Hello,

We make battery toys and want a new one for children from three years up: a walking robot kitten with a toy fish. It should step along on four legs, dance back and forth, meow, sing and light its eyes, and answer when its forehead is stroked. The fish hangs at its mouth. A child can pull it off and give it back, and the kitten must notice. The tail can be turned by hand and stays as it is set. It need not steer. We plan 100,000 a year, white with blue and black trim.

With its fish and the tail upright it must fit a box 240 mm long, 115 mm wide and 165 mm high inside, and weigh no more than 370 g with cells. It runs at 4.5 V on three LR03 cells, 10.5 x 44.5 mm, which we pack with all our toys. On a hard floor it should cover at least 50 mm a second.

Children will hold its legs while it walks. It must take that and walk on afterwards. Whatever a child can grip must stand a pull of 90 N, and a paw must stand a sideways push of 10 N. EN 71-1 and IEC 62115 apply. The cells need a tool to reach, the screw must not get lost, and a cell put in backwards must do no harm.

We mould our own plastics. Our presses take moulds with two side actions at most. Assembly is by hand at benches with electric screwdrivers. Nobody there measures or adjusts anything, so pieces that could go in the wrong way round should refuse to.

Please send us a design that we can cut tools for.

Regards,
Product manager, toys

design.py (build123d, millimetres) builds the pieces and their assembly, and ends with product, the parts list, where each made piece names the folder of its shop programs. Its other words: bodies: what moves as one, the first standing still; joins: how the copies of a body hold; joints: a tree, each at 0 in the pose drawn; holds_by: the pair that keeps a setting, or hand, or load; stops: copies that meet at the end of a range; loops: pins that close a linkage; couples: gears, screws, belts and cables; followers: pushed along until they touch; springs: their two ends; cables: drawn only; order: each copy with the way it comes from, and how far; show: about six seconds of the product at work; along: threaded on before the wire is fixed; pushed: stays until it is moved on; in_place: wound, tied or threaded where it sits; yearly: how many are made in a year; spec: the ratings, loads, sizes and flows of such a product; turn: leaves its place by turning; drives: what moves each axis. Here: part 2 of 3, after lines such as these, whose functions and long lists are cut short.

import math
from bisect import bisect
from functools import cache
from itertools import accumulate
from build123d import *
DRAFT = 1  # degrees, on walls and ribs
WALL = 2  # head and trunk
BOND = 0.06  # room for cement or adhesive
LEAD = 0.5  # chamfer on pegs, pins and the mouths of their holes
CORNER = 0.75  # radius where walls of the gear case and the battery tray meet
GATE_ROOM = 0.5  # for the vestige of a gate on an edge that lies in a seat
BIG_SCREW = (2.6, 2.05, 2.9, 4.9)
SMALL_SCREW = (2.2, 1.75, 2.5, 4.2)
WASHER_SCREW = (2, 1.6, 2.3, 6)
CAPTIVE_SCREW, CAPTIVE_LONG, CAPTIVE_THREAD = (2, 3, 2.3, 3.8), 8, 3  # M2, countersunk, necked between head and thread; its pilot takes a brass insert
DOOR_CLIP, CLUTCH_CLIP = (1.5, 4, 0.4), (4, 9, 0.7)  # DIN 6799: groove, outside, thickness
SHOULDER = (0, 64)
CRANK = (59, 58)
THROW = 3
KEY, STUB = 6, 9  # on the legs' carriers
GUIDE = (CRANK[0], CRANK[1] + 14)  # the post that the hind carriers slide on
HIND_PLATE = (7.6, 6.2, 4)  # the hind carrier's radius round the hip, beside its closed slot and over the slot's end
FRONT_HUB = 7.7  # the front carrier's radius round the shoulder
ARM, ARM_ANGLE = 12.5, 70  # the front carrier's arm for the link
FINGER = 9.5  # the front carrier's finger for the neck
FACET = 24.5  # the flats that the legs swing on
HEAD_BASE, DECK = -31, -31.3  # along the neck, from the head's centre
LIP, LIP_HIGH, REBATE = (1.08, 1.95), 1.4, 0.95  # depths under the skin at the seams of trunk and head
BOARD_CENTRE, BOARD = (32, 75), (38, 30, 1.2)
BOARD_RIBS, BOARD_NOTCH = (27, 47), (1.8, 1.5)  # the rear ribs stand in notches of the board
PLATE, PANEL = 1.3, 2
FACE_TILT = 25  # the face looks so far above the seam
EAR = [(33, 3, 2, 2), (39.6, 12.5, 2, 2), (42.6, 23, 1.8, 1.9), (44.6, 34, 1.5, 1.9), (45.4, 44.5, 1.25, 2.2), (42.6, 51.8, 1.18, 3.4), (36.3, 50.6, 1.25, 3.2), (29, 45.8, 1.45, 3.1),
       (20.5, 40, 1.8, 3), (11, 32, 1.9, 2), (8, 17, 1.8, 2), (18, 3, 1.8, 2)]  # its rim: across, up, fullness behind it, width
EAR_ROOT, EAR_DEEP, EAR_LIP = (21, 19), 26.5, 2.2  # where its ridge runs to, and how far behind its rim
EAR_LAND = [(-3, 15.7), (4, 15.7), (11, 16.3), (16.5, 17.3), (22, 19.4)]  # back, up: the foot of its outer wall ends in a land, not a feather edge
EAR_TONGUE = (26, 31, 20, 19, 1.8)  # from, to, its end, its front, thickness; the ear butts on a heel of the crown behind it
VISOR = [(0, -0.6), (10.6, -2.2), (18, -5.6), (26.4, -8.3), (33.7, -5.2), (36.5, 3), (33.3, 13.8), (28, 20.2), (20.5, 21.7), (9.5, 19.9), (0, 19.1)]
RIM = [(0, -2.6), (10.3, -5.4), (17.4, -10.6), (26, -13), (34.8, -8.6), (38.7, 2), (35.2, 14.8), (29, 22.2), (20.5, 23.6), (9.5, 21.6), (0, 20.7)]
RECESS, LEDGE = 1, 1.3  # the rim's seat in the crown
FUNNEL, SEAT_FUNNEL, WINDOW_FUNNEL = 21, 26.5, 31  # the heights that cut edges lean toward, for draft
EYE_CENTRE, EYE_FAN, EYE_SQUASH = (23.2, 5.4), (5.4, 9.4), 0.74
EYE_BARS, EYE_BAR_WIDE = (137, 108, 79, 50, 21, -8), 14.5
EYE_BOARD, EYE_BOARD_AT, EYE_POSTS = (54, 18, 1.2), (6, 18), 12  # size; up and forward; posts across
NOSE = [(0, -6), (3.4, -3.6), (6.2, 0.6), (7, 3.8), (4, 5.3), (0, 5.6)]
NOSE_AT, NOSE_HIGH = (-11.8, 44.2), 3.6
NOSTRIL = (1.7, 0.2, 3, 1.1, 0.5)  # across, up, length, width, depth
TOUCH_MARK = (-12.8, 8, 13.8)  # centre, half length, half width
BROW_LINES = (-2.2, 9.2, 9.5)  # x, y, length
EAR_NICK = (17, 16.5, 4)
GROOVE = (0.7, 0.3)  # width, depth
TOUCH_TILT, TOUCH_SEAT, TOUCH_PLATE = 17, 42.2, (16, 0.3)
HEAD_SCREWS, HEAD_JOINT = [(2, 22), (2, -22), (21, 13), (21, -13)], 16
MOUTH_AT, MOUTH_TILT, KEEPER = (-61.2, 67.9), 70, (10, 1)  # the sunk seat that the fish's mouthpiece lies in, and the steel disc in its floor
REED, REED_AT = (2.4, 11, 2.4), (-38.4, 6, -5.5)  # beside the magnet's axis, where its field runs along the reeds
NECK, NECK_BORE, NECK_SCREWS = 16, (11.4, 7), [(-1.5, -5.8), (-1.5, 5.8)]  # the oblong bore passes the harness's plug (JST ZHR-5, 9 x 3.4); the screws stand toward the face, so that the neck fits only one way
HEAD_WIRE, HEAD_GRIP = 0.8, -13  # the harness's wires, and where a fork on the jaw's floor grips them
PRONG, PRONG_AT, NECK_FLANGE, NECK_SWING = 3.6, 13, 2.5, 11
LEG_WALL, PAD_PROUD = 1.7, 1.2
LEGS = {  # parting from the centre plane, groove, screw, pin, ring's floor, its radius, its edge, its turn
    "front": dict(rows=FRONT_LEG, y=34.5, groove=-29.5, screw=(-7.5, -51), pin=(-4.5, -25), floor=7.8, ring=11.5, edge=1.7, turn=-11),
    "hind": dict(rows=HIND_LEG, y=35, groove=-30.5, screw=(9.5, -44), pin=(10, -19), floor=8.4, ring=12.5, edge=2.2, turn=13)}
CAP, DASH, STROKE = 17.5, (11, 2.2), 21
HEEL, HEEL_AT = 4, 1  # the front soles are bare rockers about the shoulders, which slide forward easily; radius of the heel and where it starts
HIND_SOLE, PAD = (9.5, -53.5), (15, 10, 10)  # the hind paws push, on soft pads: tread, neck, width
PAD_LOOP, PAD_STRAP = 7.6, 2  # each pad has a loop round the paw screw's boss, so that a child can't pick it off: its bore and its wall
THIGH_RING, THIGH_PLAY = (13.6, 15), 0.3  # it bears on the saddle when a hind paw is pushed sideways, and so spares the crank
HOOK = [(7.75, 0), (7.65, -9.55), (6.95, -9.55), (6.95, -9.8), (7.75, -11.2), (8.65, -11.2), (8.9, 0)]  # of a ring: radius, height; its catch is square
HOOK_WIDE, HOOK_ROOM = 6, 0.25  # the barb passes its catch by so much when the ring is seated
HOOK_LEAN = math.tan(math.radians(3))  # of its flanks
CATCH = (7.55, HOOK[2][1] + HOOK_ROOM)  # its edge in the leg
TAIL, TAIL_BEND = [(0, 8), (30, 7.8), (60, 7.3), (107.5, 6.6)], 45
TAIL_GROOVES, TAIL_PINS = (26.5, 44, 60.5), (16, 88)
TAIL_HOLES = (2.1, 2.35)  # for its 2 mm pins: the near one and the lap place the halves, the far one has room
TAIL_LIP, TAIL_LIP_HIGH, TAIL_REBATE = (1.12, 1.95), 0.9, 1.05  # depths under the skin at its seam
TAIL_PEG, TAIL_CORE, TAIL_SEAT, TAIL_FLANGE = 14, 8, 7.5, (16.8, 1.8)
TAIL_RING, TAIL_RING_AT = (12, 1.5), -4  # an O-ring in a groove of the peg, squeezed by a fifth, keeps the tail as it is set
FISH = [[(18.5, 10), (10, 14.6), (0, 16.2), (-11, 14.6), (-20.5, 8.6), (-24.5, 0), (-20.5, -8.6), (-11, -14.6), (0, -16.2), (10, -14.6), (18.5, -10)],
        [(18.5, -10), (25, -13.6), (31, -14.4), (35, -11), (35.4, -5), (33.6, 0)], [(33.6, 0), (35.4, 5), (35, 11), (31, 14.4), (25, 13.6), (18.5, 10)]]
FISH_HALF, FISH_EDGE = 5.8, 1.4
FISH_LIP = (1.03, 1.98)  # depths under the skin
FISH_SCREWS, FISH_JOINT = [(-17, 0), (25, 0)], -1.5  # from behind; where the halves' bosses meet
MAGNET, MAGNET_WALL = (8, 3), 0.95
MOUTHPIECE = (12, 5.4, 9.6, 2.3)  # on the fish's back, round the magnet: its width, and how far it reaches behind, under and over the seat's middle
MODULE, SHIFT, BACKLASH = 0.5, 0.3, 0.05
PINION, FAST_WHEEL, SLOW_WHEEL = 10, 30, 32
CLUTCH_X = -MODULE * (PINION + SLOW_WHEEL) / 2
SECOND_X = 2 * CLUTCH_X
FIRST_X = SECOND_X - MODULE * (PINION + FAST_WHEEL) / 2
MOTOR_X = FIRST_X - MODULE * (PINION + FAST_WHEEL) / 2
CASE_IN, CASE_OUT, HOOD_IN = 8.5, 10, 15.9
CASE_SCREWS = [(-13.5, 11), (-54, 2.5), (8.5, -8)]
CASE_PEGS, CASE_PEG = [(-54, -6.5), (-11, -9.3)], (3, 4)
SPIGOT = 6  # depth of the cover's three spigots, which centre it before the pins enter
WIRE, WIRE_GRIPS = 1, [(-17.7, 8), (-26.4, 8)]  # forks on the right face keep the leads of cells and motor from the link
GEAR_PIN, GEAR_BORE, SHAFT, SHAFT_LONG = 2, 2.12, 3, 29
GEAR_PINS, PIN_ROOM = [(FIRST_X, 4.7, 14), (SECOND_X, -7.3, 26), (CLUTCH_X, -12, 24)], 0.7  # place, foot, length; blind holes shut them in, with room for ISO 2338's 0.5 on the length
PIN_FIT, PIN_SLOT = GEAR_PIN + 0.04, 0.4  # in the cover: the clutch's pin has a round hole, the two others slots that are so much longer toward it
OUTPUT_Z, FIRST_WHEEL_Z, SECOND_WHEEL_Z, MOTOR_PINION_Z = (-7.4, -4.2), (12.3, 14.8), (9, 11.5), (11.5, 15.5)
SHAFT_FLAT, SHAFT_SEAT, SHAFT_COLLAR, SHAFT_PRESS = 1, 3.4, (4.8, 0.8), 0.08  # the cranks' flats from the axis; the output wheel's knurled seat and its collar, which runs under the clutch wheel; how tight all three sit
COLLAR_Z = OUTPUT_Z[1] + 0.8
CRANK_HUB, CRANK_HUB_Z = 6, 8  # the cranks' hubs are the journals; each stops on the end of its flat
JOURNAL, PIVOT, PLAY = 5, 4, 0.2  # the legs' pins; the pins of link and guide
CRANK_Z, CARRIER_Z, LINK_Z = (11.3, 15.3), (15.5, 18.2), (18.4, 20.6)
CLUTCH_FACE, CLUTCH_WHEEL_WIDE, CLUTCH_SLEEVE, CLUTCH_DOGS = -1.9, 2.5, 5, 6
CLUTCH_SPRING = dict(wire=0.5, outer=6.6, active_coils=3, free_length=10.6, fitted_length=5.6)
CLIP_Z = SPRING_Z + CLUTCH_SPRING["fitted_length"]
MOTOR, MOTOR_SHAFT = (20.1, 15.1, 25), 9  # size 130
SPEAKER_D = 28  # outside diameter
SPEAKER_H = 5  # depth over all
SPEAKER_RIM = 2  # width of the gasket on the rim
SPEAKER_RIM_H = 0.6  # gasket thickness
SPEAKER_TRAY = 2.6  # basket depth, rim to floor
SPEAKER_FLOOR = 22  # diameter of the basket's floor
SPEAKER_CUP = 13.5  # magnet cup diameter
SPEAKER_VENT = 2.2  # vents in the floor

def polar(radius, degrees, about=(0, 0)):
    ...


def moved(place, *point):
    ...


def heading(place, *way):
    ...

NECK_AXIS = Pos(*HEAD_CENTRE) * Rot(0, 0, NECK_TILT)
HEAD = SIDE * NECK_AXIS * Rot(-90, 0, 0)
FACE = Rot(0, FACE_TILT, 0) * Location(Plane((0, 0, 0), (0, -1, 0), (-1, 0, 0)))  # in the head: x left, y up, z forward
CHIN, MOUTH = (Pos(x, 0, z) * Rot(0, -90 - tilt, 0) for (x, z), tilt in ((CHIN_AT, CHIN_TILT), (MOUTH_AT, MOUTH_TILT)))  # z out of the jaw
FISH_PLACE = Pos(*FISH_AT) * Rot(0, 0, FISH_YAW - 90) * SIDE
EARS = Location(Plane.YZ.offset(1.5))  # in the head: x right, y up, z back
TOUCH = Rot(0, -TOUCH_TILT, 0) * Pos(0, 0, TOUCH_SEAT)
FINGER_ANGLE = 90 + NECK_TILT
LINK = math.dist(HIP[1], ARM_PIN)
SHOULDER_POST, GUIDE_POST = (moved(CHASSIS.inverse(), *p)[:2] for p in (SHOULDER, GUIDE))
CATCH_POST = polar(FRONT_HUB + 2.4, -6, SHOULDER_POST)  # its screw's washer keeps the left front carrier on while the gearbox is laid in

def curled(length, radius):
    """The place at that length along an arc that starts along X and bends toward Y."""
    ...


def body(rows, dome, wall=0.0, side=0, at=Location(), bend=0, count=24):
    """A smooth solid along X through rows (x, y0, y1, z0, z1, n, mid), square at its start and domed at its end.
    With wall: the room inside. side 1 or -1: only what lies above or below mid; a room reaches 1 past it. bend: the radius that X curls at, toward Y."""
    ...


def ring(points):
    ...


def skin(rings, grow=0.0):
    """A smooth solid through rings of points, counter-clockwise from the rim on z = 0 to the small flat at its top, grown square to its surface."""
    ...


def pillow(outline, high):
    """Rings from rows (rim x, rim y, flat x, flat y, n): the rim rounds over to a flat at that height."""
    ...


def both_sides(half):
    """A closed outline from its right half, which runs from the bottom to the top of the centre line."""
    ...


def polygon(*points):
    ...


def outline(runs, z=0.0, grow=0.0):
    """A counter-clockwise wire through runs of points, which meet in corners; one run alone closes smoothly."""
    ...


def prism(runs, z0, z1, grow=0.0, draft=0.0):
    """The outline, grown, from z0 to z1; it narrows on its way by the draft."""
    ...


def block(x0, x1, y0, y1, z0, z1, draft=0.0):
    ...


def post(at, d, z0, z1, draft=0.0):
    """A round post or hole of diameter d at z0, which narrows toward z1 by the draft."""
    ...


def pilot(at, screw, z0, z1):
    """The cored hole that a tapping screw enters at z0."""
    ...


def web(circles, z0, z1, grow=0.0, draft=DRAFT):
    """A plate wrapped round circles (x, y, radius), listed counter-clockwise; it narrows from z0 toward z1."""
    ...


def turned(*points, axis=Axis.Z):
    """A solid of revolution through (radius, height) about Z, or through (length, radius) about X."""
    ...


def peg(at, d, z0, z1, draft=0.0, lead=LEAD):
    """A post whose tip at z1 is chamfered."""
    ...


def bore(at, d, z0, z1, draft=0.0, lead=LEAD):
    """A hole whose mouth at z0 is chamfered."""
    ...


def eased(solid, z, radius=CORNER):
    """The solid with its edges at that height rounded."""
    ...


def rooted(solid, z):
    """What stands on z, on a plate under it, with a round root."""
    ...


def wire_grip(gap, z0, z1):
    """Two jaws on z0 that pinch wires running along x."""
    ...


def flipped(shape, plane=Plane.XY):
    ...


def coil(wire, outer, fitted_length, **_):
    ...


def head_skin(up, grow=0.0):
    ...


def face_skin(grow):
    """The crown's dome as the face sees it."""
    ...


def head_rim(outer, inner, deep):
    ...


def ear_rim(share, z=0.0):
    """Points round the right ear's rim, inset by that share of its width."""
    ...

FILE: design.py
def ear_body(share=0.0):
    """The right ear, a hood whose rim is rounded toward the front; with the whole share of the rim's width, the hollow in it."""
    ridge = [Vector(*EAR_ROOT) * 0.9 + p * 0.1 for p in ear_rim(0)]
    hood = skin(pillow([(p.X, p.Y, q.X, q.Y, row[2]) for p, q, row in zip(ear_rim(0.85 * share), ridge, EAR)], EAR_DEEP + 0.8 * share))
    if share:
        return Pos(0, 0, -share * EAR_LIP - 0.2) * hood
    return hood + Solid.make_loft([ring(ear_rim(inset, -z * EAR_LIP)) for inset, z in ((0, 0), (0.13, 0.6), (0.45, 1))])


def ear_tongue(play=0.0):
    x0, x1, end, front, thick = EAR_TONGUE
    return block(x0 - play, x1 + play, end - 40 * play, 40, front - play, front + thick + play)


def behind_ear(play=0.0):
    return block(0, 60, 0, 60, sum(EAR_TONGUE[3:]) + play, 40)


def under_ear():
    first, last = EAR_LAND[0], EAR_LAND[-1]
    return Rot(0, -90, 0) * prism([EAR_LAND, *polygon(last, (last[0], 5), (first[0], 5), first)[:-1]], -EAR_TONGUE[1] - 1, -45)


def ear_hollow(share=1.0):
    return ear_body(share) - block(0, 60, 0, 60, EAR_TONGUE[3] + 1 - share, 40)


@cache
def make_ear_right():
    with BuildPart() as ear:
        add(ear_body())
        add([ear_hollow(), EARS.inverse() * head_skin(1, BOND) - ear_tongue(), behind_ear()], mode=Mode.SUBTRACT)
        add(under_ear(), mode=Mode.SUBTRACT)
    return ear.part


def make_ear_left():
    return flipped(make_ear_right(), Plane.YZ)


@cache
def on_face(half):
    """Points all round an outline, where it lies on the face."""
    line, face = outline([both_sides(half)]), face_skin(0)
    return [max((p for p, _ in face.find_intersection_points(Axis(line @ (k / 40), (0, 0, 1)))), key=lambda p: p.Z) for k in range(40)]


def window(half, grow=0.0, apex=FUNNEL):
    """A funnel from inside the head through that outline, so that it cuts the walls nearly square."""
    points = [p - Vector(0, apex) for p in on_face(tuple(half))]
    points = [p + (points[(k + 1) % len(points)] - points[k - 1]).cross(p).normalized() * grow for k, p in enumerate(points)]
    return Pos(0, apex) * Solid.make_loft([Vertex(0, 0, 0), ring([p * (48 / p.Z) for p in points])], ruled=True)


def eye_bars(grow=0.0):
    spot = lambda r, a: (EYE_CENTRE[0] + EYE_SQUASH * polar(r, a)[0], EYE_CENTRE[1] + polar(r, a)[1])
    half, (near, far) = EYE_BAR_WIDE / 2, EYE_FAN
    bars = [prism(polygon(spot(near, a - half), spot(far, a - half), spot(far, a + half), spot(near, a + half)), 17, 41, grow + 0.12, 0.55) for a in EYE_BARS]
    return bars + [flipped(bar, Plane.YZ) for bar in bars]


def head_well(at, grow=0.0):
    return post(at, SMALL_SCREW[3] + 0.6 + 2 * grow, HEAD_JOINT - WALL * (grow <= 0) - 0.6 * (0 < grow < 1), HEAD_BASE - 1 * (grow < 1), -0.5)


def nose_place():
    return Pos(0, *NOSE_AT)


def make_crown():
    wide, deep = GROOVE
    with BuildSketch(Plane.XY.offset(25)) as marks:
        with Locations((TOUCH_MARK[0], 0)):
            Ellipse(TOUCH_MARK[1] + wide / 2, TOUCH_MARK[2] + wide / 2)
            Ellipse(TOUCH_MARK[1] - wide / 2, TOUCH_MARK[2] - wide / 2, mode=Mode.SUBTRACT)
        for x, y, long in (BROW_LINES, EAR_NICK):
            with Locations((x, y), (x, -y)):
                SlotOverall(long, wide, rotation=90 * (long > 5))
    grooves = extrude(marks.sketch, 25) - head_skin(1, -deep)
    heel = EARS * (ear_body() & behind_ear(0.05))
    with BuildPart() as crown:
        add(head_skin(1) - grooves)
        add([heel, flipped(heel, Plane.XZ)])
        bosses = [post(p, 4.2, HEAD_JOINT, 50, -0.5) for p in HEAD_SCREWS]
        add(head_skin(1, -WALL).cut(*bosses, TOUCH * post((0, 0), 30, 0, 10)), mode=Mode.SUBTRACT)
        add(FACE * window(RIM, 0.13, SEAT_FUNNEL) - head_skin(1, -RECESS), mode=Mode.SUBTRACT)
        add(FACE * window(RIM, -LEDGE, WINDOW_FUNNEL), mode=Mode.SUBTRACT)
        add(FACE * nose_place() * prism([both_sides(NOSE)], 0, 3, 0.05, -FACE_TILT - DRAFT), mode=Mode.SUBTRACT)
        add([pilot(p, SMALL_SCREW, HEAD_JOINT, HEAD_JOINT + 16) for p in HEAD_SCREWS], mode=Mode.SUBTRACT)
        add([EARS * slot for slot in (ear_tongue(0.1), flipped(ear_tongue(0.1), Plane.YZ))], mode=Mode.SUBTRACT)
        add(head_rim(*LIP, LIP_HIGH))
    return crown.part


def jaw_body(grow=0.0):
    return head_skin(-1, grow) - block(-60, 60, -60, 60, HEAD_BASE - grow, -60)


def neck_way(z0, z1, grow=0.0, draft=0.0):
    long, wide = NECK_BORE
    return web([(side * (long - wide) / 2, 0, wide / 2) for side in (-1, 1)], z0, z1, grow, draft)


def mouth_seat():
    """The mouthpiece's seat in the chin and the keeper's in its floor; their rear walls lie back for the pull."""
    half, rear = MOUTHPIECE[0] / 2 + 0.15, -MOUTHPIECE[1] - 1.4
    rim = lambda z, side, back: outline(polygon((-half - side, rear - back), (half + side, rear - back), (half + side, 12), (-half - side, 12)), z)
    disc = lambda d, x, z: Wire.make_circle(d / 2, Plane((x, 0, z)))
    return [HEAD.inverse() * FISH_PLACE * seat_place() * Solid.make_loft([rim(0, 0, 0), rim(3, 1.3, 5)], ruled=True),
            HEAD.inverse() * MOUTH * Solid.make_loft([disc(KEEPER[0] + 0.1, 0, -KEEPER[1] - BOND), disc(KEEPER[0] + 2, -0.8, 0.05)], ruled=True)]


def mouth_pad(thick):
    """What backs the keeper inside the jaw."""
    return HEAD.inverse() * MOUTH * block(-25, 15, -20, 20, -KEEPER[1] - BOND - thick, 6)


def make_jaw():
    floor = HEAD_BASE + WALL
    with BuildPart() as jaw:
        add(jaw_body())
        x, y, z = REED_AT
        shelves = [block(x - 8, x + 1.2, at - 0.7, at + 0.7, z, -30, -DRAFT) for at in (y - 3, y + 3)]
        add(eased(jaw_body(-WALL), floor, WALL).cut(*shelves, mouth_pad(1.1)), mode=Mode.SUBTRACT)
        add(mouth_seat(), mode=Mode.SUBTRACT)
        add([head_well(p, 1.1) & post(p, 20, HEAD_BASE + 1, 30) for p in HEAD_SCREWS])
        add([Pos(HEAD_GRIP, 0) * side for side in wire_grip(2 * HEAD_WIRE, floor, floor + 6)])
        add([head_well(p) for p in HEAD_SCREWS] + [post(p, SMALL_SCREW[2], 0, 20) for p in HEAD_SCREWS], mode=Mode.SUBTRACT)
        add([neck_way(HEAD_BASE - 1, floor + 1), neck_way(floor, floor - 0.6, 0.3, 30), post((0, 0), NECK + 0.25, HEAD_BASE - 1, HEAD_BASE + 0.5)], mode=Mode.SUBTRACT)
        add([post(p, SMALL_SCREW[2], HEAD_BASE - 1, HEAD_BASE + 3) for p in NECK_SCREWS], mode=Mode.SUBTRACT)
        add(head_rim(REBATE, 2.4, LIP_HIGH + 0.2), mode=Mode.SUBTRACT)
    return jaw.part


def face_patch(half, outer, inner):
    """A piece of the face between two depths, in FACE."""
    return (face_skin(outer) & window(half)) - face_skin(inner)


def make_visor():
    with BuildPart() as visor:
        add(face_patch(VISOR, 0.6, BOND - RECESS))
    return visor.part


def make_visor_rim():
    with BuildPart() as rim:
        add(face_patch(RIM, 0.3, BOND - RECESS))
        add(window(VISOR, BOND), mode=Mode.SUBTRACT)
    return rim.part


def eye_posts(d, draft=-0.5):
    return [post((x, EYE_BOARD_AT[0]), d, EYE_BOARD_AT[1], 50, draft) for x in (-EYE_POSTS, EYE_POSTS)]


def make_eye_mask():
    with BuildPart() as mask:
        add(face_skin(-WALL - BOND) & window(RIM, 0.5))
        add(face_skin(-WALL - 1.2).cut(*eye_posts(4.1)), mode=Mode.SUBTRACT)
        add(eye_bars(0.04), mode=Mode.SUBTRACT)
        add([pilot((x, EYE_BOARD_AT[0]), SMALL_SCREW, EYE_BOARD_AT[1], EYE_BOARD_AT[1] + 16) for x in (-EYE_POSTS, EYE_POSTS)], mode=Mode.SUBTRACT)
    return mask.part


def make_eye_lens():
    band = [both_sides([(0, 2), (14, 1.6), (27, 1.6), (32, 4.5), (31, 12), (25, 16), (15, 13), (0, 10)])]
    with BuildPart() as lens:
        add(face_skin(-WALL - 1.2 - BOND) & prism(band, 8, 60))
        add([bar & face_skin(-RECESS - 0.1) for bar in eye_bars(-0.1)])
        add([face_skin(-WALL - 2.4), *eye_posts(4.8, 0)], mode=Mode.SUBTRACT)
    return lens.part


def make_nose():
    across, up, long, wide, deep = NOSTRIL
    with BuildPart() as nose:
        add(skin(pillow([(x, y, 0.2 * x, 0.2 * y + 0.8, 2.8) for x, y in both_sides(NOSE)], NOSE_HIGH)))
        with BuildSketch(Plane.XY.offset(NOSE_HIGH - deep)):
            with Locations((across, up), (-across, up)):
                SlotOverall(long, wide, rotation=90)
        extrude(amount=1, mode=Mode.SUBTRACT)
    return nose.part


def make_touch_plate():
    d, thick = TOUCH_PLATE
    with BuildPart() as plate:
        Cylinder(d / 2, thick, align=(Align.CENTER, Align.CENTER, Align.MIN))
    return plate.part


def make_keeper():
    d, thick = KEEPER
    with BuildPart() as keeper:
        Cylinder(d / 2, thick, align=(Align.CENTER, Align.CENTER, Align.MIN))
    return keeper.part


def prong_x():
    """The prongs stand just in front of the front carriers' fingers."""
    return moved(NECK_AXIS.inverse(), *SHOULDER)[0] - 1.5 - PRONG / 2 - 0.2


def neck_arm(y, z0, z1):
    return web([(0, 0, 7), (prong_x(), y, 2.4)], z0, z1, draft=0)


def make_neck():
    top = DECK - WALL - 0.45
    under = top - NECK_FLANGE
    with BuildPart() as neck:
        add(peg((0, 0), NECK, top, HEAD_BASE + 0.5, lead=0.3))
        add([peg((0, 0), NECK + 6, under, top, lead=0.8), *(neck_arm(y, top, under) for y in (-PRONG_AT, PRONG_AT))])
        add([peg((prong_x(), y), PRONG, under, top - 8.2, 0.5, 0.3) for y in (-PRONG_AT, PRONG_AT)])
        add([neck_way(top - 3, HEAD_BASE + 1, 0.06, 0.5), neck_way(under, under + 1.4, 0.7, 30)], mode=Mode.SUBTRACT)
        add([pilot(p, SMALL_SCREW, HEAD_BASE + 1, top - 3) for p in NECK_SCREWS], mode=Mode.SUBTRACT)
    return neck.part


def make_eye_board():
    with BuildPart() as board:
        with BuildSketch():
            RectangleRounded(*EYE_BOARD[:2], 2)
            with Locations((-EYE_POSTS, 0), (EYE_POSTS, 0)):
                Circle(1.2, mode=Mode.SUBTRACT)
        extrude(amount=EYE_BOARD[2])
    return board.part


def make_main_board():
    with BuildPart() as board:
        with BuildSketch():
            RectangleRounded(*BOARD[:2], 2)
            with Locations(*((BOARD_RIBS[1] - BOARD_CENTRE[0], side * BOARD[1] / 2) for side in (1, -1))):
                RectangleRounded(BOARD_NOTCH[0], 2 * BOARD_NOTCH[1], 0.5, mode=Mode.SUBTRACT)
        extrude(amount=BOARD[2])
    return board.part


# ---------------------------------------------------------------- legs, about their pivots: y up, z outward on the left
def rocker():
    """The front sole, seen from the side: an arc about the shoulder that runs into a round heel."""
    radius = SHOULDER[1]
    heel = polar(radius - HEEL, HEEL_AT - 90)
    sole = [*(polar(radius, HEEL_AT - 90 - a) for a in (28, 21, 14, 8, 4, 2, 0)), *(polar(HEEL, a - 90, heel) for a in (20, 40))]
    sole += [polar(reach, 45, sole[-1]) for reach in (2, 5, 10)]
    return [sole, *polygon(sole[-1], (25, 20), (-35, 20), sole[0])[:-1]]


@cache
def leg_body(which, side, wall=0.0):
    """The outer (1) or inner (-1) half of a left leg, down to its sole; with wall, the room in it."""
    leg = LEGS[which]
    rows = [(z, -back, -front, -inward, outward, n, 0) for z, front, back, inward, outward, n in leg["rows"]]
    whole = body(rows, rows[-1][0], wall, side, Rot(0, 0, 90))
    if which == "front":
        return whole & prism(rocker(), -2 * side, 25 * side, -wall, 0.7)
    return whole - Pos(*HIND_SOLE) * block(-40, 40, -20, wall, -2 * side, 25 * side, -0.7)


def leg_groove(which, side):
    y = LEGS[which]["groove"]
    return block(-30, 30, y - GROOVE[0] / 2, y + GROOVE[0] / 2, -20, 20) - leg_body(which, side, GROOVE[1])


def pad_notch(which):
    return [Pos(*HIND_SOLE) * block(-PAD[1] / 2, PAD[1] / 2, -1, LEG_WALL + 1, -PAD[2] / 2 - 0.05, PAD[2] / 2 + 0.05)] * (which == "hind")


def ring_outline(which, z0, z1, grow=0.0, draft=0.0):
    shapes = [post((0, 0), 2 * (LEGS[which]["ring"] + grow), z0, z1, draft)]
    return shapes + [web([(0, -8, 3.6), (0, -STROKE + 0.9, 0.9)], z0, z1, grow, draft)] * (which == "front")


def ring_seat(which, z0, z1, grow=0.0, draft=0.0):
    """The ring's outline, with room for its gate: at the shoulder ring's point, and on both sides of the hip ring, which goes in either way."""
    reach, ways = (STROKE, [-90]) if which == "front" else (LEGS[which]["ring"], [0, 180])
    return ring_outline(which, z0, z1, grow, draft) + [post(polar(reach + GATE_ROOM - 1, way), 2 * (1 + grow), z0, z1, draft) for way in ways]


def hook_places(turn=Location()):
    return turn, turn * Rot(0, 0, 180)


def tapered_hook(profile):
    """That profile (radius, height), as wide as a hook, which narrows toward its barb."""
    half, top, tip = HOOK_WIDE / 2, 4, -12
    flanks = polygon((-half - tip * HOOK_LEAN, tip), (half + tip * HOOK_LEAN, tip), (half + top * HOOK_LEAN, top), (-half - top * HOOK_LEAN, top))
    return (Location(Plane.YZ) * prism(polygon(*profile), -HOOK_WIDE, HOOK_WIDE)) & (Location(Plane.XZ) * prism(flanks, -10, 0))


def hook_window():
    """The opening over a hook's barb, for the steel that forms it; that steel leans as the hook's flanks do."""
    top, barb = 3, HOOK[2][1]
    return tapered_hook([(5, top), (5 + (top - barb) * HOOK_LEAN, barb), (HOOK[1][0] + 0.01, barb), (HOOK[0][0] + 0.04, top)])


@cache
def outer_leg(which):
    leg = LEGS[which]
    turn, floor = Rot(0, 0, leg["turn"]), leg["floor"]
    with BuildPart() as shell:
        add(leg_body(which, 1))
        add(leg_groove(which, 1), mode=Mode.SUBTRACT)
        pads = [turn * s for s in ring_seat(which, floor - 1.2, 20, 1.3, -DRAFT)]
        bosses = [post((0, 0), 8.4, 0, 20, -DRAFT), post(leg["screw"], 4.3, 0, 20, -0.5), post(leg["pin"], 4, 0, 20, -0.5)]
        add(leg_body(which, 1, LEG_WALL).cut(*pads, *bosses), mode=Mode.SUBTRACT)
        add([place * block(-HOOK_WIDE / 2 - 0.1, HOOK_WIDE / 2 + 0.1, CATCH[0] - 1.3, CATCH[0], floor + CATCH[1], floor - 0.6, -0.55) for place in hook_places(turn)])  # the ring's catches
        add([place * block(-HOOK_WIDE / 2 - 0.3, HOOK_WIDE / 2 + 0.3, CATCH[0] + 0.05, CATCH[0] + 2.1, floor - 2, floor + 1) for place in hook_places(turn)], mode=Mode.SUBTRACT)
        add([turn * s for s in ring_seat(which, floor, 20, 0.12)], mode=Mode.SUBTRACT)
        add([post((0, 0), BIG_SCREW[3] + 0.7, 1.8, 20, -DRAFT), post((0, 0), BIG_SCREW[2], -1, 3)], mode=Mode.SUBTRACT)
        add([pilot(leg["screw"], SMALL_SCREW, 0, 11), bore(leg["pin"], 2.1, 0, 7, lead=0.3), *pad_notch(which)], mode=Mode.SUBTRACT)
    return shell.part


def leg_seat(which):
    """How far inward from the parting the leg bears on its carrier."""
    return LEGS[which]["rows"][-1][3] + 0.3


def paw_well(which, grow=0.0):
    return post(LEGS[which]["screw"], SMALL_SCREW[3] + 0.5 + 2 * grow, -1.6 * (grow == 0) - 0.8 * (0 < grow < 1), -20, -DRAFT)


def thigh_ring():
    (inner, outer), face = THIGH_RING, FACET + 0.9 * PLATE + THIGH_PLAY - LEGS["hind"]["y"]
    return turned((inner - 0.1, -4), (inner, face + 0.3), (inner + 0.3, face), (outer - 0.3, face), (outer, face + 0.3), (outer + 0.1, -4))


@cache
def inner_leg(which):
    leg, seat, half = LEGS[which], leg_seat(which), KEY / 2 + 0.05
    with BuildPart() as shell:
        add([leg_body(which, -1), *[thigh_ring()] * (which == "hind")])
        add(leg_groove(which, -1), mode=Mode.SUBTRACT)
        sleeve = block(-half - 1.4, half + 1.4, -half - 1.4, half + 1.4, 0, -20, -DRAFT)
        add(leg_body(which, -1, LEG_WALL).cut(sleeve, paw_well(which, 1.2), post(leg["pin"], 3.2, 0, -20, -0.5)), mode=Mode.SUBTRACT)
        add([post((0, 0), STUB + 2, -seat + 1.6, -seat), peg(leg["pin"], 2, 0, 3, lead=0.3)])
        add([block(-half, half, -half, half, 0.01, -12, -0.5), paw_well(which), post(leg["screw"], SMALL_SCREW[2], 1, -3), *pad_notch(which)], mode=Mode.SUBTRACT)
    return shell.part


def make_front_left_outer():
    return outer_leg("front")


def make_front_left_inner():
    return inner_leg("front")


def make_front_right_outer():
    return flipped(outer_leg("front"))


def make_front_right_inner():
    return flipped(inner_leg("front"))


def make_hind_left_outer():
    return outer_leg("hind")


def make_hind_left_inner():
    return inner_leg("hind")


def make_hind_right_outer():
    return flipped(outer_leg("hind"))


def make_hind_right_inner():
    return flipped(inner_leg("hind"))


def ring_ornament(which):
    out, edge, mouth = LEGS[which]["ring"], LEGS[which]["edge"], CAP / 2
    with BuildPart() as ornament:
        add(turned((mouth - 1, 0), (out, 0), (out, edge), (mouth + 0.6, 2.9), (mouth, 2.8), (mouth, 1), (mouth - 1, 1)))
        if which == "front":
            slope = Pos(0, -out, 2.7) * Rot(4, 0, 0) * block(-10, 10, -20, 10, 0, 5)
            add(ring_outline(which, 0, 4)[1] - slope - post((0, 0), CAP + 1.2, -1, 5))
        add([place * hook_window() for place in hook_places()], mode=Mode.SUBTRACT)
        add([place * tapered_hook(HOOK[::-1]) for place in hook_places()])
        add(block(-mouth + 0.5, mouth - 0.5, -1.6, 1.6, 0, 1))  # the bar that carries the dash and clocks the cap
        with BuildSketch():
            SlotOverall(*DASH)
        extrude(amount=3.7, taper=DRAFT)
    return ornament.part


def make_shoulder_ring():
    return ring_ornament("front")


def make_hip_ring():
    return ring_ornament("hind")


def make_screw_cap():
    with BuildPart() as cap:
        with BuildSketch(Plane.XZ):
            with BuildLine():
                Polyline((0, 2.4), (0, 0), (CAP / 2 - 0.1, 0), (CAP / 2 - 0.1, 1.7))
                TangentArc((0, 2.4), (CAP / 2 - 0.1, 1.7), tangent=(1, 0))
            make_face()
        revolve(axis=Axis.Z)
        with BuildSketch():
            SlotOverall(DASH[0] + 0.2, DASH[1] + 0.2)
        extrude(amount=3, mode=Mode.SUBTRACT)
    return cap.part


def make_sole_pad():
    tread, neck, wide = (v / 2 for v in PAD)
    low, high = -0.02, LEG_WALL + 0.13
    top, hollow, boss = high + 1.1, neck - PAD_STRAP, LEGS["hind"]["screw"][1] - HIND_SOLE[1]
    profile = [[(-tread, -0.7), (0, -PAD_PROUD), (tread, -0.7)],
               *polygon((tread, -0.7), (tread, low), (neck, low), (neck, high), (neck + 1.5, high), (neck + 1.5, top), (hollow, top), (hollow, 0.9),
                        (-hollow, 0.9), (-hollow, top), (-neck - 1.5, top), (-neck - 1.5, high), (-neck, high), (-neck, low), (-tread, low), (-tread, -0.7))[:-1]]
    with BuildPart() as pad:
        add(prism(profile, -wide, wide))
        with BuildSketch():  # the loop
            for foot, radius, mode in ((neck, PAD_LOOP / 2 + PAD_STRAP, Mode.ADD), (hollow, PAD_LOOP / 2, Mode.SUBTRACT)):
                with BuildLine():
                    Polyline((-radius, boss), (-foot, top), (foot, top), (radius, boss))
                    CenterArc((0, boss), radius, 0, 180)
                make_face(mode=mode)
        extrude(amount=wide, both=True)
    return pad.part


# ---------------------------------------------------------------- tail, about its root: x along the peg
@cache
def tail_body(wall=0.0):
    rows = [(s - (s == 0), -r, r, -r, r, 2, 0) for s, r in TAIL]
    return body(rows, TAIL[-1][1], wall, 1, bend=TAIL_BEND, count=26) - block(-5, wall, -12, 12, -2, 12, -DRAFT)


def tail_rim(outer, inner, z0, z1):
    """A band along the parting, between those depths under the skin."""
    edge = lambda depth: Face(tail_body(depth).faces().sort_by(Axis.Z)[0].outer_wire())
    band = Pos(0, 0, 1 + z0) * Solid.extrude((edge(outer) - edge(inner)).face(), (0, 0, z1 - z0))
    return band - block(-5, 4 - 0.2 * (z0 >= 0), -12, 12, -5, 5)


def tail_half(left):
    radius, flange, rim, groove, x = TAIL_PEG / 2, -TAIL_SEAT - 0.2, TAIL_FLANGE[0] / 2, TAIL_RING[0] / 2, TAIL_RING_AT
    end = flange - TAIL_FLANGE[1]
    root = turned((1, 0), (1, radius + 0.5), (0.1, radius + 0.5), (-0.4, radius), (x + 1.05, radius), (x + 0.95, groove), (x - 0.95, groove), (x - 1.05, radius),
                  (flange, radius), (flange - 0.05, rim - LEAD), (flange - LEAD, rim), (end, rim), (end - 0.2, 0), axis=Axis.X) & block(-12, 5, -10, 10, 0, 10)
    pins = [moved(curled(s, TAIL_BEND), 0, 0) for s in TAIL_PINS]
    with BuildPart() as half:
        add([tail_body(), root])
        add(tail_body(WALL).cut(*(post(p, d + 1.9, 0, 10, -DRAFT) for p, d in zip(pins, TAIL_HOLES))), mode=Mode.SUBTRACT)
        add(turned((-12, 0), (-12, TAIL_CORE / 2), (3, TAIL_CORE / 2), (3, 0), axis=Axis.X), mode=Mode.SUBTRACT)
        bands = [curled(s, TAIL_BEND) * block(-GROOVE[0] / 2, GROOVE[0] / 2, -10, 10, -1, 10) for s in TAIL_GROOVES]
        add([band - tail_body(GROOVE[1]) for band in bands], mode=Mode.SUBTRACT)
        if left:
            add([tail_rim(TAIL_REBATE, 2.6, 0, TAIL_LIP_HIGH + 0.1), *(bore(p, d, 0, 4.6, 0.55, 0.3) for p, d in zip(pins, TAIL_HOLES))], mode=Mode.SUBTRACT)
        else:
            add([tail_rim(*TAIL_LIP, -TAIL_LIP_HIGH, 0), *(peg(p, 2, 0, -2.8, lead=0.3) for p in pins)])
    return half.part


def make_tail_left():
    return tail_half(True)


def make_tail_right():
    return flipped(tail_half(False))


# ---------------------------------------------------------------- fish: x toward its tail, z out of its front
def fish_body(wall=0.0):
    top, edge = FISH_HALF - wall, FISH_EDGE - 0.6 * wall
    return Solid.make_loft([outline(FISH, 0, -wall), outline(FISH, top - edge, -wall - 0.1), outline(FISH, top, -wall - 0.1 - edge)], ruled=True)


def fish_marks():
    wide = GROOVE[0]
    with BuildSketch(Plane.XY.offset(FISH_HALF - GROOVE[1])) as marks:
        with Locations((-18, 1)):  # eye
            Circle(3.3)
            Circle(3.3 - wide, mode=Mode.SUBTRACT)
            Circle(1.2)
        for centre, radius, start, turn in (((-37, 2), 27, -25, 48), ((-7, 0.7), 4.6, -100, 200)):  # gill and fin
            with BuildLine(mode=Mode.PRIVATE) as line:
                CenterArc(centre, radius, start, turn)
            SlotArc(line.line.edge(), wide)
        for side in (1, -1):  # rays of fin and tail
            with Locations((-6.4, 0.7 + 1.7 * side)):
                SlotOverall(2.4, wide)
            with Locations((27, 7 * side)):
                SlotOverall(11, 2, rotation=33 * side)
    return extrude(marks.sketch, 1, mode=Mode.PRIVATE)


def fish_rim(outer, inner, deep):
    """The lap of the seam; along the mouthpiece and the bevel the walls stay whole."""
    return prism(FISH, 0, -deep, -outer, -DRAFT * (outer < 1)) - prism(FISH, 1, -deep - 1, -inner) - block(-12 + deep, 17 - deep, 8, 20, -5, 5)


def seat_place():
    """In the fish: on the face that lies in the mouth's seat, z inward, y toward the front."""
    mouth = FISH_PLACE.inverse() * MOUTH
    inward = Vector(heading(mouth, 0, 0, 1))
    return Location(Plane(mouth.position, Vector(0, 0, 1).cross(inward), inward))

def mouth_square():
    """On the fish's parting, under the seat's middle and square to it."""
    seat = seat_place()
    return Location(Plane((seat.position.X, seat.position.Y, 0), heading(seat, 1, 0, 0), (0, 0, 1)))


def mouthpiece(z0, z1, wall=0.0):
    """The box round the magnet, cut off at the seat's slope; with wall, the room in it."""
    wide, _, under, over = MOUTHPIECE
    return mouth_square() * block(wall - wide / 2, wide / 2 - wall, wall - under, over - wall, z0, z1, 0.55) - seat_place() * block(-20, 20, -20, 20, (MAGNET_WALL - BOND) * wall / 1.75, -10)


def mouthpiece_end():
    return seat_place().position.Z - MOUTHPIECE[1]


def chin_bevel(wall=0.0):
    return FISH_PLACE.inverse() * CHIN * post((0, 0), 36, wall, -8)


def fish_well(at, grow=0.0):
    return post(at, SMALL_SCREW[3] + 0.5 + 2 * grow, FISH_JOINT - 1.6 * (grow == 0) - 0.8 * (0 < grow < 1), -10, -DRAFT)


def magnet_prop():
    """A blade that reaches under the magnet and shuts it in."""
    radius, back = MAGNET[0] / 2, MAGNET_WALL + MAGNET[1] + 0.1
    blade = mouthpiece(FISH_HALF - 1, mouthpiece_end() + 4, 2.1) & mouth_square() * block(-0.75, 0.75, -20, 20, FISH_HALF, -20, 0.55)
    return blade - seat_place() * Location(Plane.YZ) * prism(polygon((-20, -5), (radius + 2.6, -5), (radius + 0.15, MAGNET_WALL), (radius + 0.15, back), (-20, back)), -2, 2)


def make_fish_front():
    with BuildPart() as front:
        add([fish_body(), mouthpiece(0, WALL)])
        add([fish_body(WALL), fish_marks()], mode=Mode.SUBTRACT)
        add([fish_rim(*FISH_LIP, LIP_HIGH), magnet_prop(), *(post(p, 4.3, FISH_JOINT, FISH_HALF - 1, -0.55) for p in FISH_SCREWS)])
        add([pilot(p, SMALL_SCREW, FISH_JOINT, FISH_HALF - 1.6) for p in FISH_SCREWS], mode=Mode.SUBTRACT)
    return front.part


def make_fish_back():
    with BuildPart() as back:
        add(flipped(fish_body()))
        add([chin_bevel(), flipped(fish_marks())], mode=Mode.SUBTRACT)
        add(mouthpiece(0, mouthpiece_end()))
        add(flipped(fish_body(WALL)).cut(chin_bevel(1.6), *(fish_well(p, 1.2) for p in FISH_SCREWS)), mode=Mode.SUBTRACT)
        add([mouthpiece(1, mouthpiece_end() + 1.3, 1.75), fish_rim(REBATE, 2.4, LIP_HIGH + 0.2)], mode=Mode.SUBTRACT)
        add([*(fish_well(p) for p in FISH_SCREWS), *(post(p, SMALL_SCREW[2], 0, -5) for p in FISH_SCREWS)], mode=Mode.SUBTRACT)
    return back.part


# ---------------------------------------------------------------- gearbox and linkage, in GEARBOX
def teeth(count, z0, z1):
    """Involute spur teeth of 20 degrees. Pinions are shifted out and have a gap on +x; wheels are shifted in and have a tooth there."""
    shift, phase = (SHIFT, 180 / count) if count == PINION else (-SHIFT, 0)
    pitch, angle = MODULE * count / 2, math.radians(20)
    base, root, tip = pitch * math.cos(angle), pitch + MODULE * (shift - 1.25), pitch + MODULE * (shift + 1)
    involute = lambda a: math.tan(a) - a
    half = lambda r: math.degrees((MODULE * (math.pi / 2 + 2 * shift * math.tan(angle)) - BACKLASH) / (2 * pitch) + involute(angle) - involute(math.acos(min(base / r, 1))))
    radii, edges = (base, (base + tip) / 2, tip), []
    for k in range(count):
        at = phase + 360 * k / count
        spot = lambda r, side, turn=0: (*polar(r, at + turn + side * half(r)), z0)
        edges += [Edge.make_line(spot(root, -1), spot(base, -1)), Edge.make_three_point_arc(*(spot(r, -1) for r in radii)), Edge.make_line(spot(tip, -1), spot(tip, 1)),
                  Edge.make_three_point_arc(*(spot(r, 1) for r in radii[::-1])), Edge.make_line(spot(base, 1), spot(root, 1)), Edge.make_line(spot(root, 1), spot(root, -1, 360 / count))]
    return Solid.extrude(Face(Wire(edges)), (0, 0, z1 - z0))


def make_motor_pinion():
    with BuildPart() as pinion:
        add([teeth(PINION, *MOTOR_PINION_Z), post((0, 0), 3.8, MOTOR_PINION_Z[1], CASE_IN + MOTOR_SHAFT, DRAFT)])  # pressed on until its hub is flush with the shaft's end
        add(bore((0, 0), 1.96, MOTOR_PINION_Z[0], 20, lead=0.3), mode=Mode.SUBTRACT)
    return pinion.part


def make_first_gear():
    with BuildPart() as gear:
        add([teeth(PINION, CASE_IN + 0.5, FIRST_WHEEL_Z[0]), teeth(FAST_WHEEL, *FIRST_WHEEL_Z)])
        add([post((0, 0), 3.8, CASE_IN + 0.2, CASE_IN + 0.5), post((0, 0), 4.4, FIRST_WHEEL_Z[1], HOOD_IN - 0.2)])
        add(bore((0, 0), GEAR_BORE, CASE_IN + 0.2, 20, lead=0.3), mode=Mode.SUBTRACT)
    return gear.part


def make_second_gear():
    with BuildPart() as gear:
        add([teeth(PINION, -2.5, 2.4), post((0, 0), 6.6, SECOND_WHEEL_Z[0], 2.4, 0.7), teeth(FAST_WHEEL, *SECOND_WHEEL_Z)])
        add([post((0, 0), GEAR_BORE, 1, 8), post((0, 0), GEAR_BORE, 1, -3, -0.6), post((0, 0), GEAR_BORE, 8, 16, -0.6), post((0, 0), GEAR_BORE + 0.7, -2.5, -2, 45)], mode=Mode.SUBTRACT)
    return gear.part


def clutch_dogs(inner, outer, play=0.0):
    """Radial ridges with flanks of 45 degrees, which ride out of their grooves when the legs are held."""
    ridge = Face(Wire.make_polygon([(inner, -1.05 - play, CLUTCH_FACE), (inner, 1.05 + play, CLUTCH_FACE), (inner, 0.25, CLUTCH_FACE + 0.8 + play), (inner, -0.25, CLUTCH_FACE + 0.8 + play)]))
    return [Rot(0, 0, 360 * k / CLUTCH_DOGS) * Solid.extrude(ridge, (outer - inner, 0, 0)) for k in range(CLUTCH_DOGS)]


def make_clutch_pinion():
    with BuildPart() as pinion:
        add([teeth(PINION, 0.2 - CASE_IN, CLUTCH_FACE - 1.6), post((0, 0), 9, CLUTCH_FACE - 1.6, CLUTCH_FACE), peg((0, 0), CLUTCH_SLEEVE + 0.2, CLUTCH_FACE, CASE_IN - 0.2, 0.55, 0.3)])
        add(clutch_dogs(CLUTCH_SLEEVE / 2 - 0.2, 4.2))
        add(turned((CLUTCH_CLIP[0] / 2, CLIP_Z - 0.05), (4, CLIP_Z - 0.05), (4, CLIP_Z + CLUTCH_CLIP[2]), (CLUTCH_CLIP[0] / 2, CLIP_Z + CLUTCH_CLIP[2])), mode=Mode.SUBTRACT)  # the clip's groove sets the spring's length
        add(bore((0, 0), GEAR_BORE, 0.2 - CASE_IN, 10, lead=0.3), mode=Mode.SUBTRACT)
    return pinion.part


def make_clutch_wheel():
    with BuildPart() as wheel:
        add(teeth(SLOW_WHEEL, CLUTCH_FACE, CLUTCH_FACE + CLUTCH_WHEEL_WIDE))
        add([post((0, 0), CLUTCH_SLEEVE + 0.35, -5, 5), *clutch_dogs(CLUTCH_SLEEVE / 2 - 0.25, 4.4, 0.02)], mode=Mode.SUBTRACT)
    return wheel.part


def make_clutch_spring():
    return coil(**CLUTCH_SPRING)


def make_output_wheel():
    with BuildPart() as wheel:
        add([teeth(SLOW_WHEEL, *OUTPUT_Z), post((0, 0), 7, OUTPUT_Z[1], COLLAR_Z, DRAFT)])
        add(bore((0, 0), SHAFT_SEAT - SHAFT_PRESS, COLLAR_Z, -10, lead=0.3), mode=Mode.SUBTRACT)
    return wheel.part


def shaft_profile():
    """Radius and height, from the right end to the left."""
    r, seat, collar, end = SHAFT / 2, SHAFT_SEAT / 2, SHAFT_COLLAR[0] / 2, SHAFT_LONG / 2
    return [(0, -end), (r - 0.3, -end), (r, 0.3 - end), (r, OUTPUT_Z[0] - 0.4), (seat, OUTPUT_Z[0]), (seat, COLLAR_Z), (collar, COLLAR_Z), (collar, COLLAR_Z + SHAFT_COLLAR[1]),
            (r, COLLAR_Z + SHAFT_COLLAR[1]), (r, end - 0.3), (r - 0.3, end), (0, end)]


def shaft_flat(side, less=0.0):
    return block(-5, 5, SHAFT_FLAT - less, 5, side * CRANK_HUB_Z, side * 20)


def make_crankshaft():
    """Both flats lie on one side and each crank's flat is square to its pin, so the cranks go on only 180 degrees apart."""
    with BuildPart() as shaft:
        add(turned(*shaft_profile()))
        add([shaft_flat(side) for side in (1, -1)], mode=Mode.SUBTRACT)
    return shaft.part


def make_crank():
    with BuildPart() as crank:
        add([post((0, 0), 12, *CRANK_Z, DRAFT), peg((0, 0), CRANK_HUB, CRANK_Z[0], CRANK_HUB_Z, 0.5, 0.3), peg((THROW, 0), JOURNAL + 0.04, CRANK_Z[1], 21, 0.6)])
        add(bore((0, 0), SHAFT - SHAFT_PRESS, CRANK_HUB_Z, SHAFT_LONG / 2 + 0.1, lead=0.3) - shaft_flat(1, SHAFT_PRESS / 2), mode=Mode.SUBTRACT)
        add(post((THROW, 0), 1.8, 21, CRANK_Z[1] + 0.4, 0.55), mode=Mode.SUBTRACT)  # the pin is cored
    return crank.part


CASE = [(*CASE_PEGS[0], 5.6), (*CASE_SCREWS[2], 4), (0, 0, 10.8), (-2, 8, 6.6), (*SHOULDER_POST, 5)]
CASE_TOWER = [(0.5, 6, 5.5), (*GUIDE_POST, 4.8)]


def case_tub(z0, z1, grow=0.0, draft=DRAFT):
    return [web(circles, z0, z1, grow, draft) for circles in (CASE, CASE_TOWER)]


def motor_room(z0, z1, grow, draft):
    d, flats, _ = MOTOR
    return post((MOTOR_X, 0), d + 2 * grow, z0, z1, draft) & block(MOTOR_X - flats / 2 - grow, MOTOR_X + flats / 2 + grow, -15, 15, z0, z1, draft)


def case_posts():
    """On the left face: the shoulder's pivot, the hind carrier's guide, and the pegs that the trunk holds."""
    feet = [post(p, 7.2, CASE_OUT, CRANK_Z[1], DRAFT) for p in (SHOULDER_POST, GUIDE_POST)]
    pins = [peg(SHOULDER_POST, JOURNAL + 0.04, CRANK_Z[1], 21, 0.6), peg(GUIDE_POST, PIVOT + 0.02, CRANK_Z[1], CARRIER_Z[1] + 0.2, 0.6, 0.3)]
    pegs = [peg(p, CASE_PEG[0], CASE_OUT, CASE_OUT + CASE_PEG[1], 0.5, 0.8) for p in CASE_PEGS]
    return [*feet, *pins, *pegs, post((0, 0), CRANK_HUB + 3.4, CASE_OUT, CRANK_Z[0] - 0.2), post((CLUTCH_X, 0), 4.6, CASE_OUT, 13.9, DRAFT)]


def case_holes(side):
    return [bore((0, 0), CRANK_HUB + 0.15, side * (CRANK_Z[0] - 0.2), side * (CASE_IN - 1), lead=0.3), *(pilot(p, WASHER_SCREW, side * (21 if p == SHOULDER_POST else CARRIER_Z[1] + 0.2), side * 8) for p in (SHOULDER_POST, GUIDE_POST))]


def make_gear_case():
    back, wall = CASE_IN - MOTOR[2] - 0.1, CASE_OUT - CASE_IN
    with BuildPart() as case:
        add(case_tub(CASE_IN, -CASE_OUT))
        ties = [web([(*p, 2.15), (*polar(4, way, p), 3.5)], CASE_IN, -CASE_IN, draft=-0.55) for p, way in zip(CASE_SCREWS[::2], (90, -40))]  # bosses that join the wall
        posts = [post(p, 4.3, CASE_IN, -CASE_IN, -0.55) for p in (CASE_SCREWS[1], (FIRST_X, 0))] + [post((SECOND_X, 0), 4.4, -2.7, -CASE_IN, -DRAFT)]
        inside = [rooted(solid, -CASE_IN) for solid in (*ties, *posts, motor_room(CASE_IN, -CASE_IN, 1.2, -0.6))]
        add([eased(room, -CASE_IN).cut(*inside) for room in case_tub(CASE_IN, -CASE_IN, -wall)], mode=Mode.SUBTRACT)
        add(eased(motor_room(-CASE_OUT, back - wall, 1.5, 0.6), back - wall, CORNER + wall))
        add([flipped(p) for p in case_posts()])
        add([Pos(*p) * Rot(0, 0, 90) * side for p in WIRE_GRIPS for side in wire_grip(2 * WIRE, -CASE_OUT, -CASE_OUT - 3.5)])
        crest = MOTOR[1] / 2 + 0.03
        wedge = Pos(MOTOR_X, 0) * Location(Plane.YZ) * prism(polygon((-0.4, back - 1), (0.4, back - 1), (0.13, CASE_IN + 2), (-0.13, CASE_IN + 2)), crest, crest + 1)
        ribs = [wedge, Pos(-2 * crest - 1, 0) * wedge]  # they centre the can by its flats, and so keep the mesh
        add(eased(motor_room(back, CASE_IN + 1, 0.06, -0.55), back).cut(*ribs), mode=Mode.SUBTRACT)
        add([post((MOTOR_X, 0), 6.4, -20, -10), *(post((MOTOR_X, y), 3.6, -20, -10) for y in (-6.6, 6.6))], mode=Mode.SUBTRACT)  # rear bearing and terminals
        add([*case_holes(-1), *(bore((x, 0), GEAR_PIN - 0.03, mouth, foot, lead=0.3) for (x, foot, _), mouth in zip(GEAR_PINS, (CASE_IN, -2.7, -CASE_IN)))], mode=Mode.SUBTRACT)
        add(post((FIRST_X, 0), GEAR_PIN + 0.1, GEAR_PINS[0][1] - 1.2, -14, -0.55), mode=Mode.SUBTRACT)  # the tall post is cored from behind
        add([pilot(p, SMALL_SCREW, CASE_IN, -CASE_IN) for p in CASE_SCREWS], mode=Mode.SUBTRACT)
    return case.part


def hood(z0, z1, grow=0.0):
    return web([(MOTOR_X, 0, 3.7), (FIRST_X, -0.1, 8.6), (SECOND_X, 0, 8.6), (FIRST_X, 0.1, 8.6)], z0, z1, grow)


def cover_spigots():
    """Sleeves that enter three corners of the case."""
    corners = [(c[:2], 2 * (c[2] - CASE_OUT + CASE_IN) - 0.15) for c in (CASE[0], CASE[-1], CASE_TOWER[1])]
    return [peg(p, d, CASE_IN, CASE_IN - SPIGOT, DRAFT, 0.7) - post(p, d - 2.8, CASE_IN, CASE_IN - SPIGOT, -0.55) for p, d in corners]


def pin_slot(x, end):
    """A blind slot in the hood, along the line of the pins: it backs its pin against the teeth's force and forgives the pitch."""
    with BuildPart() as slot:
        with BuildSketch(Plane.XY.offset(HOOD_IN)), Locations((x, 0)):
            SlotOverall(PIN_FIT + PIN_SLOT, PIN_FIT)
        extrude(amount=end - HOOD_IN)
        with BuildSketch(Plane.XY.offset(HOOD_IN)), Locations((x, 0)):
            SlotOverall(PIN_FIT + PIN_SLOT + 2 * LEAD, PIN_FIT + 2 * LEAD)
        extrude(amount=LEAD, taper=45)
    return slot.part


def make_gear_cover():
    ends = [(x, foot + long + PIN_ROOM) for x, foot, long in GEAR_PINS]
    with BuildPart() as cover:
        add([*case_tub(CASE_IN, CASE_OUT), hood(CASE_OUT, HOOD_IN + 1.5, 1.5), *case_posts(), *(post((x, 0), 4.6 + PIN_SLOT, HOOD_IN + 1, end + 1.2, DRAFT) for x, end in ends[:2])])
        add([*cover_spigots(), post(CATCH_POST, PIVOT + 0.15, CASE_OUT, CARRIER_Z[1] + 0.2, 0.55)])
        add(hood(CASE_IN, HOOD_IN), mode=Mode.SUBTRACT)
        add(post((SECOND_X + 3, 0), 2.4, SECOND_WHEEL_Z[1] + 0.2, HOOD_IN, -DRAFT))  # it keeps the second gear down
        add([bore((CLUTCH_X, 0), PIN_FIT, CASE_IN, ends[2][1]), *(pin_slot(x, end) for x, end in ends[:2])], mode=Mode.SUBTRACT)
        add([*case_holes(1), pilot(CATCH_POST, WASHER_SCREW, CARRIER_Z[1] + 0.2, CASE_IN), post((MOTOR_X, 0), 4.6, HOOD_IN, 20)], mode=Mode.SUBTRACT)
        add([post(p, SMALL_SCREW[2], 0, CASE_OUT + 0.01) for p in CASE_SCREWS], mode=Mode.SUBTRACT)
    return cover.part


def leg_key(which):
    """A carrier's stub and the square key on it; then its bore and the pilot of the leg's screw."""
    seat, end, half = LEGS[which]["y"] - leg_seat(which), LEGS[which]["y"] - 0.3, KEY / 2
    key = (block(-half, half, -half, half, end - LEAD, seat, -0.5) + block(-half, half, -half, half, end - LEAD, end, 45)) & post((0, 0), STUB - 0.9, seat, end, 0.55)
    return [peg((0, 0), STUB, CARRIER_Z[1], seat, 0.55, 0.3), key], [bore((0, 0), JOURNAL + PLAY + 0.12, CARRIER_Z[0], 21.4, 0.6, 0.3), pilot((0, 0), BIG_SCREW, end, 21)]


def make_hind_carrier():
    (stub, bores), reach, (hub, cheek, bridge), slot = leg_key("hind"), GUIDE[1] - CRANK[1], HIND_PLATE, (PIVOT + PLAY) / 2
    near, far, bevel = reach - THROW - 0.2, reach + THROW + 0.2, CARRIER_Z[1] - 0.9
    plate = [(0, 0, hub), (0.01, reach - 0.5, cheek), (0, far, bridge), (-0.01, reach - 0.5, cheek)]
    with BuildPart() as carrier:
        add([web(plate, CARRIER_Z[0], bevel, draft=0), web(plate, bevel, CARRIER_Z[1], draft=45), *stub])
        add([web([(0, near, slot), (0, far, slot)], 10, 20, draft=0), *bores], mode=Mode.SUBTRACT)  # the closed slot slides on the guide post
    return carrier.part


@cache
def make_front_carrier_left():
    (stub, bores), arm, finger = leg_key("front"), polar(ARM, ARM_ANGLE), polar(FINGER, FINGER_ANGLE)
    with BuildPart() as carrier:
        add([web([(0, 0, FRONT_HUB), (*arm, 3.4), (*finger, 2.2)], *CARRIER_Z, draft=0), *stub, post((0, 0), 11, CARRIER_Z[1], FACET - 2.1, 0.55)])
        add([peg(arm, PIVOT, CARRIER_Z[1], LINK_Z[1] + 0.1, lead=0.3), peg(finger, 3, CARRIER_Z[0], PRONG_AT - 1.8, lead=0.3)])
        add([*bores, post(arm, WASHER_SCREW[1], 10, 25)], mode=Mode.SUBTRACT)
    return carrier.part


def make_front_carrier_right():
    return flipped(make_front_carrier_left())


def make_link():
    thick = LINK_Z[1] - LINK_Z[0]
    with BuildPart() as link:
        with BuildSketch():
            Circle(STUB / 2 + 2.9)  # this eye lies behind the trunk's rib
            with Locations((LINK / 2, 0)):
                Rectangle(LINK, 5.8)
            with Locations((LINK, 0)):
                Circle(3.7)
        extrude(amount=thick)
        add([bore((x, 0), d + PLAY, 0, thick, lead=0.3) for x, d in ((0, STUB), (LINK, PIVOT))], mode=Mode.SUBTRACT)
    return link.part


# ---------------------------------------------------------------- bought parts
@cache
def make_screw(size, long):
    """A pan-head tapping screw with a cross recess; the washer-head kind has a flange."""
    d, _, _, head = size
    crown, flange = min(head, 1.9 * d) / 2, [(head / 2, 0), (head / 2, 0.5)] * (head > 2 * d)
    high = 1.5 if flange else 0.83 * d
    with BuildPart() as screw:
        add(turned((0, -long), (0.1 * d, -long), (d / 2, 0.8 * d - long), (d / 2, 0), *flange, (crown, 0.5 * bool(flange)), (crown, 0.58 * high), (0.67 * crown, high), (0, high)))
        with BuildSketch(Plane.XY.offset(high)):
            Rectangle(d, 0.25 * d)
            Rectangle(0.25 * d, d)
        extrude(amount=-0.55 * high, mode=Mode.SUBTRACT)
    return screw.part


def make_captive_screw():
    (d, _, _, head), neck, long = CAPTIVE_SCREW, DOOR_CLIP[0] / 2, CAPTIVE_LONG
    with BuildPart() as screw:
        add(turned((0, -long), (d / 2 - 0.3, -long), (d / 2, 0.3 - long), (d / 2, CAPTIVE_THREAD - long), (neck, CAPTIVE_THREAD - long), (neck, neck - head / 2), (head / 2, 0), (0, 0)))
        with BuildSketch():
            Rectangle(1.9, 0.5)
            Rectangle(0.5, 1.9)
        extrude(amount=-0.7, mode=Mode.SUBTRACT)
    return screw.part


def make_insert():
    with BuildPart() as insert:
        add(post((0, 0), CAPTIVE_SCREW[1], 0, -CAPTIVE_THREAD))
        Hole(CAPTIVE_SCREW[0] / 2)
    return insert.part


@cache
def make_pin(long):
    with BuildPart() as pin:
        add(post((0, 0), GEAR_PIN, 0, long))
        chamfer(pin.edges().filter_by(GeomType.CIRCLE), 0.3)
    return pin.part


def make_motor():
    d, flats, long = MOTOR
    with BuildPart() as motor:
        for less, top, deep in ((0, 0, long - 5), (1, 5 - long, 5)):  # steel can and plastic end cap
            with BuildSketch(Plane.XY.offset(top)):
                Circle((d - less) / 2)
                Rectangle(d, flats - less, mode=Mode.INTERSECT)
            extrude(amount=-deep)
        fillet(motor.faces().sort_by(Axis.Z)[-1].edges(), 0.9)
        add([post((0, 0), 6.1, 0, 1.6), post((0, 0), 6.1, -long, -long - 1.5), *(block(x - 0.2, x + 0.2, -1, 1, -long, -long - 3) for x in (-6.6, 6.6))])
        add(post((0, 0), 2.04, -2.6, 2), mode=Mode.SUBTRACT)
    return motor.part


def make_motor_shaft():
    with BuildPart() as shaft:
        add(post((0, 0), 2, -2.5, MOTOR_SHAFT))
        chamfer(shaft.edges().group_by(Axis.Z)[-1], 0.2)
    return shaft.part


def make_e_clip(groove, outside, thick):
    """Its mouth is toward +x."""
    with BuildPart() as clip:
        with BuildSketch():
            Circle(outside / 2)
            Circle(groove / 2, mode=Mode.SUBTRACT)
            Polygon((0, 0.43 * groove), (0, -0.43 * groove), (0.4 * groove, -0.43 * groove), (outside, -0.6 * groove), (outside, 0.6 * groove), (0.4 * groove, 0.43 * groove), align=None, mode=Mode.SUBTRACT)
        extrude(amount=thick)
    return clip.part


def make_tail_ring():
    with BuildPart() as seal:
        Torus(sum(TAIL_RING) / 2, TAIL_RING[1] / 2)
    return seal.part


def make_speaker_basket():
    a, b, g = SPEAKER_D / 2 - SPEAKER_RIM - 0.8, SPEAKER_FLOOR / 2, -SPEAKER_RIM_H
    with BuildPart() as basket:
        with BuildSketch(Plane.XZ):  # 0.5 mm sheet, pressed to a tray with a flat rim
            with BuildLine():
                Polyline((0, -SPEAKER_TRAY), (b, -SPEAKER_TRAY), (a, g), (SPEAKER_D / 2, g), (SPEAKER_D / 2, g - 0.5), (a + 0.5, g - 0.5), (b + 0.4, -SPEAKER_TRAY - 0.5), (0, -SPEAKER_TRAY - 0.5), close=True)
            make_face()
        revolve(axis=Axis.Z)
        with PolarLocations((SPEAKER_CUP + SPEAKER_FLOOR) / 4, 6):
            Cylinder(SPEAKER_VENT / 2, 100, mode=Mode.SUBTRACT)
        with Locations((0, 0, -SPEAKER_H)):
            Cylinder(SPEAKER_CUP / 2, SPEAKER_H - SPEAKER_TRAY, align=(Align.CENTER, Align.CENTER, Align.MIN))  # the magnet in its cup
        fillet(basket.edges().group_by(Axis.Z)[0], 0.5)
    return basket.part


def make_speaker_cone():
    a, g, c = SPEAKER_D / 2 - SPEAKER_RIM, -SPEAKER_RIM_H, SPEAKER_CUP * 0.36
    roll, low = 0.07 * SPEAKER_D, -SPEAKER_TRAY + 0.6
    with BuildPart() as cone:
        with BuildSketch(Plane.XZ):  # rim, roll, cone and dome: one curve drawn twice, 0.25 mm apart
            with BuildLine():
                for up in (0, 0.25):
                    Line((a - 0.02, g + up), (a - 0.8, g + up))
                    ThreePointArc((a - 0.8, g + up), (a - 0.8 - roll / 2, g + up + 0.1 * roll), (a - 0.8 - roll, g + up))
                    Line((a - 0.8 - roll, g + up), (c, low + up))
                    ThreePointArc((c, low + up), (c / 2, low + up + 0.19 * c), (0, low + up + 0.25 * c))
                Line((a - 0.02, g), (a - 0.02, g + 0.25))
                Line((0, low + 0.25 * c), (0, low + 0.25 * c + 0.25))
            make_face()
        revolve(axis=Axis.Z)
    return cone.part
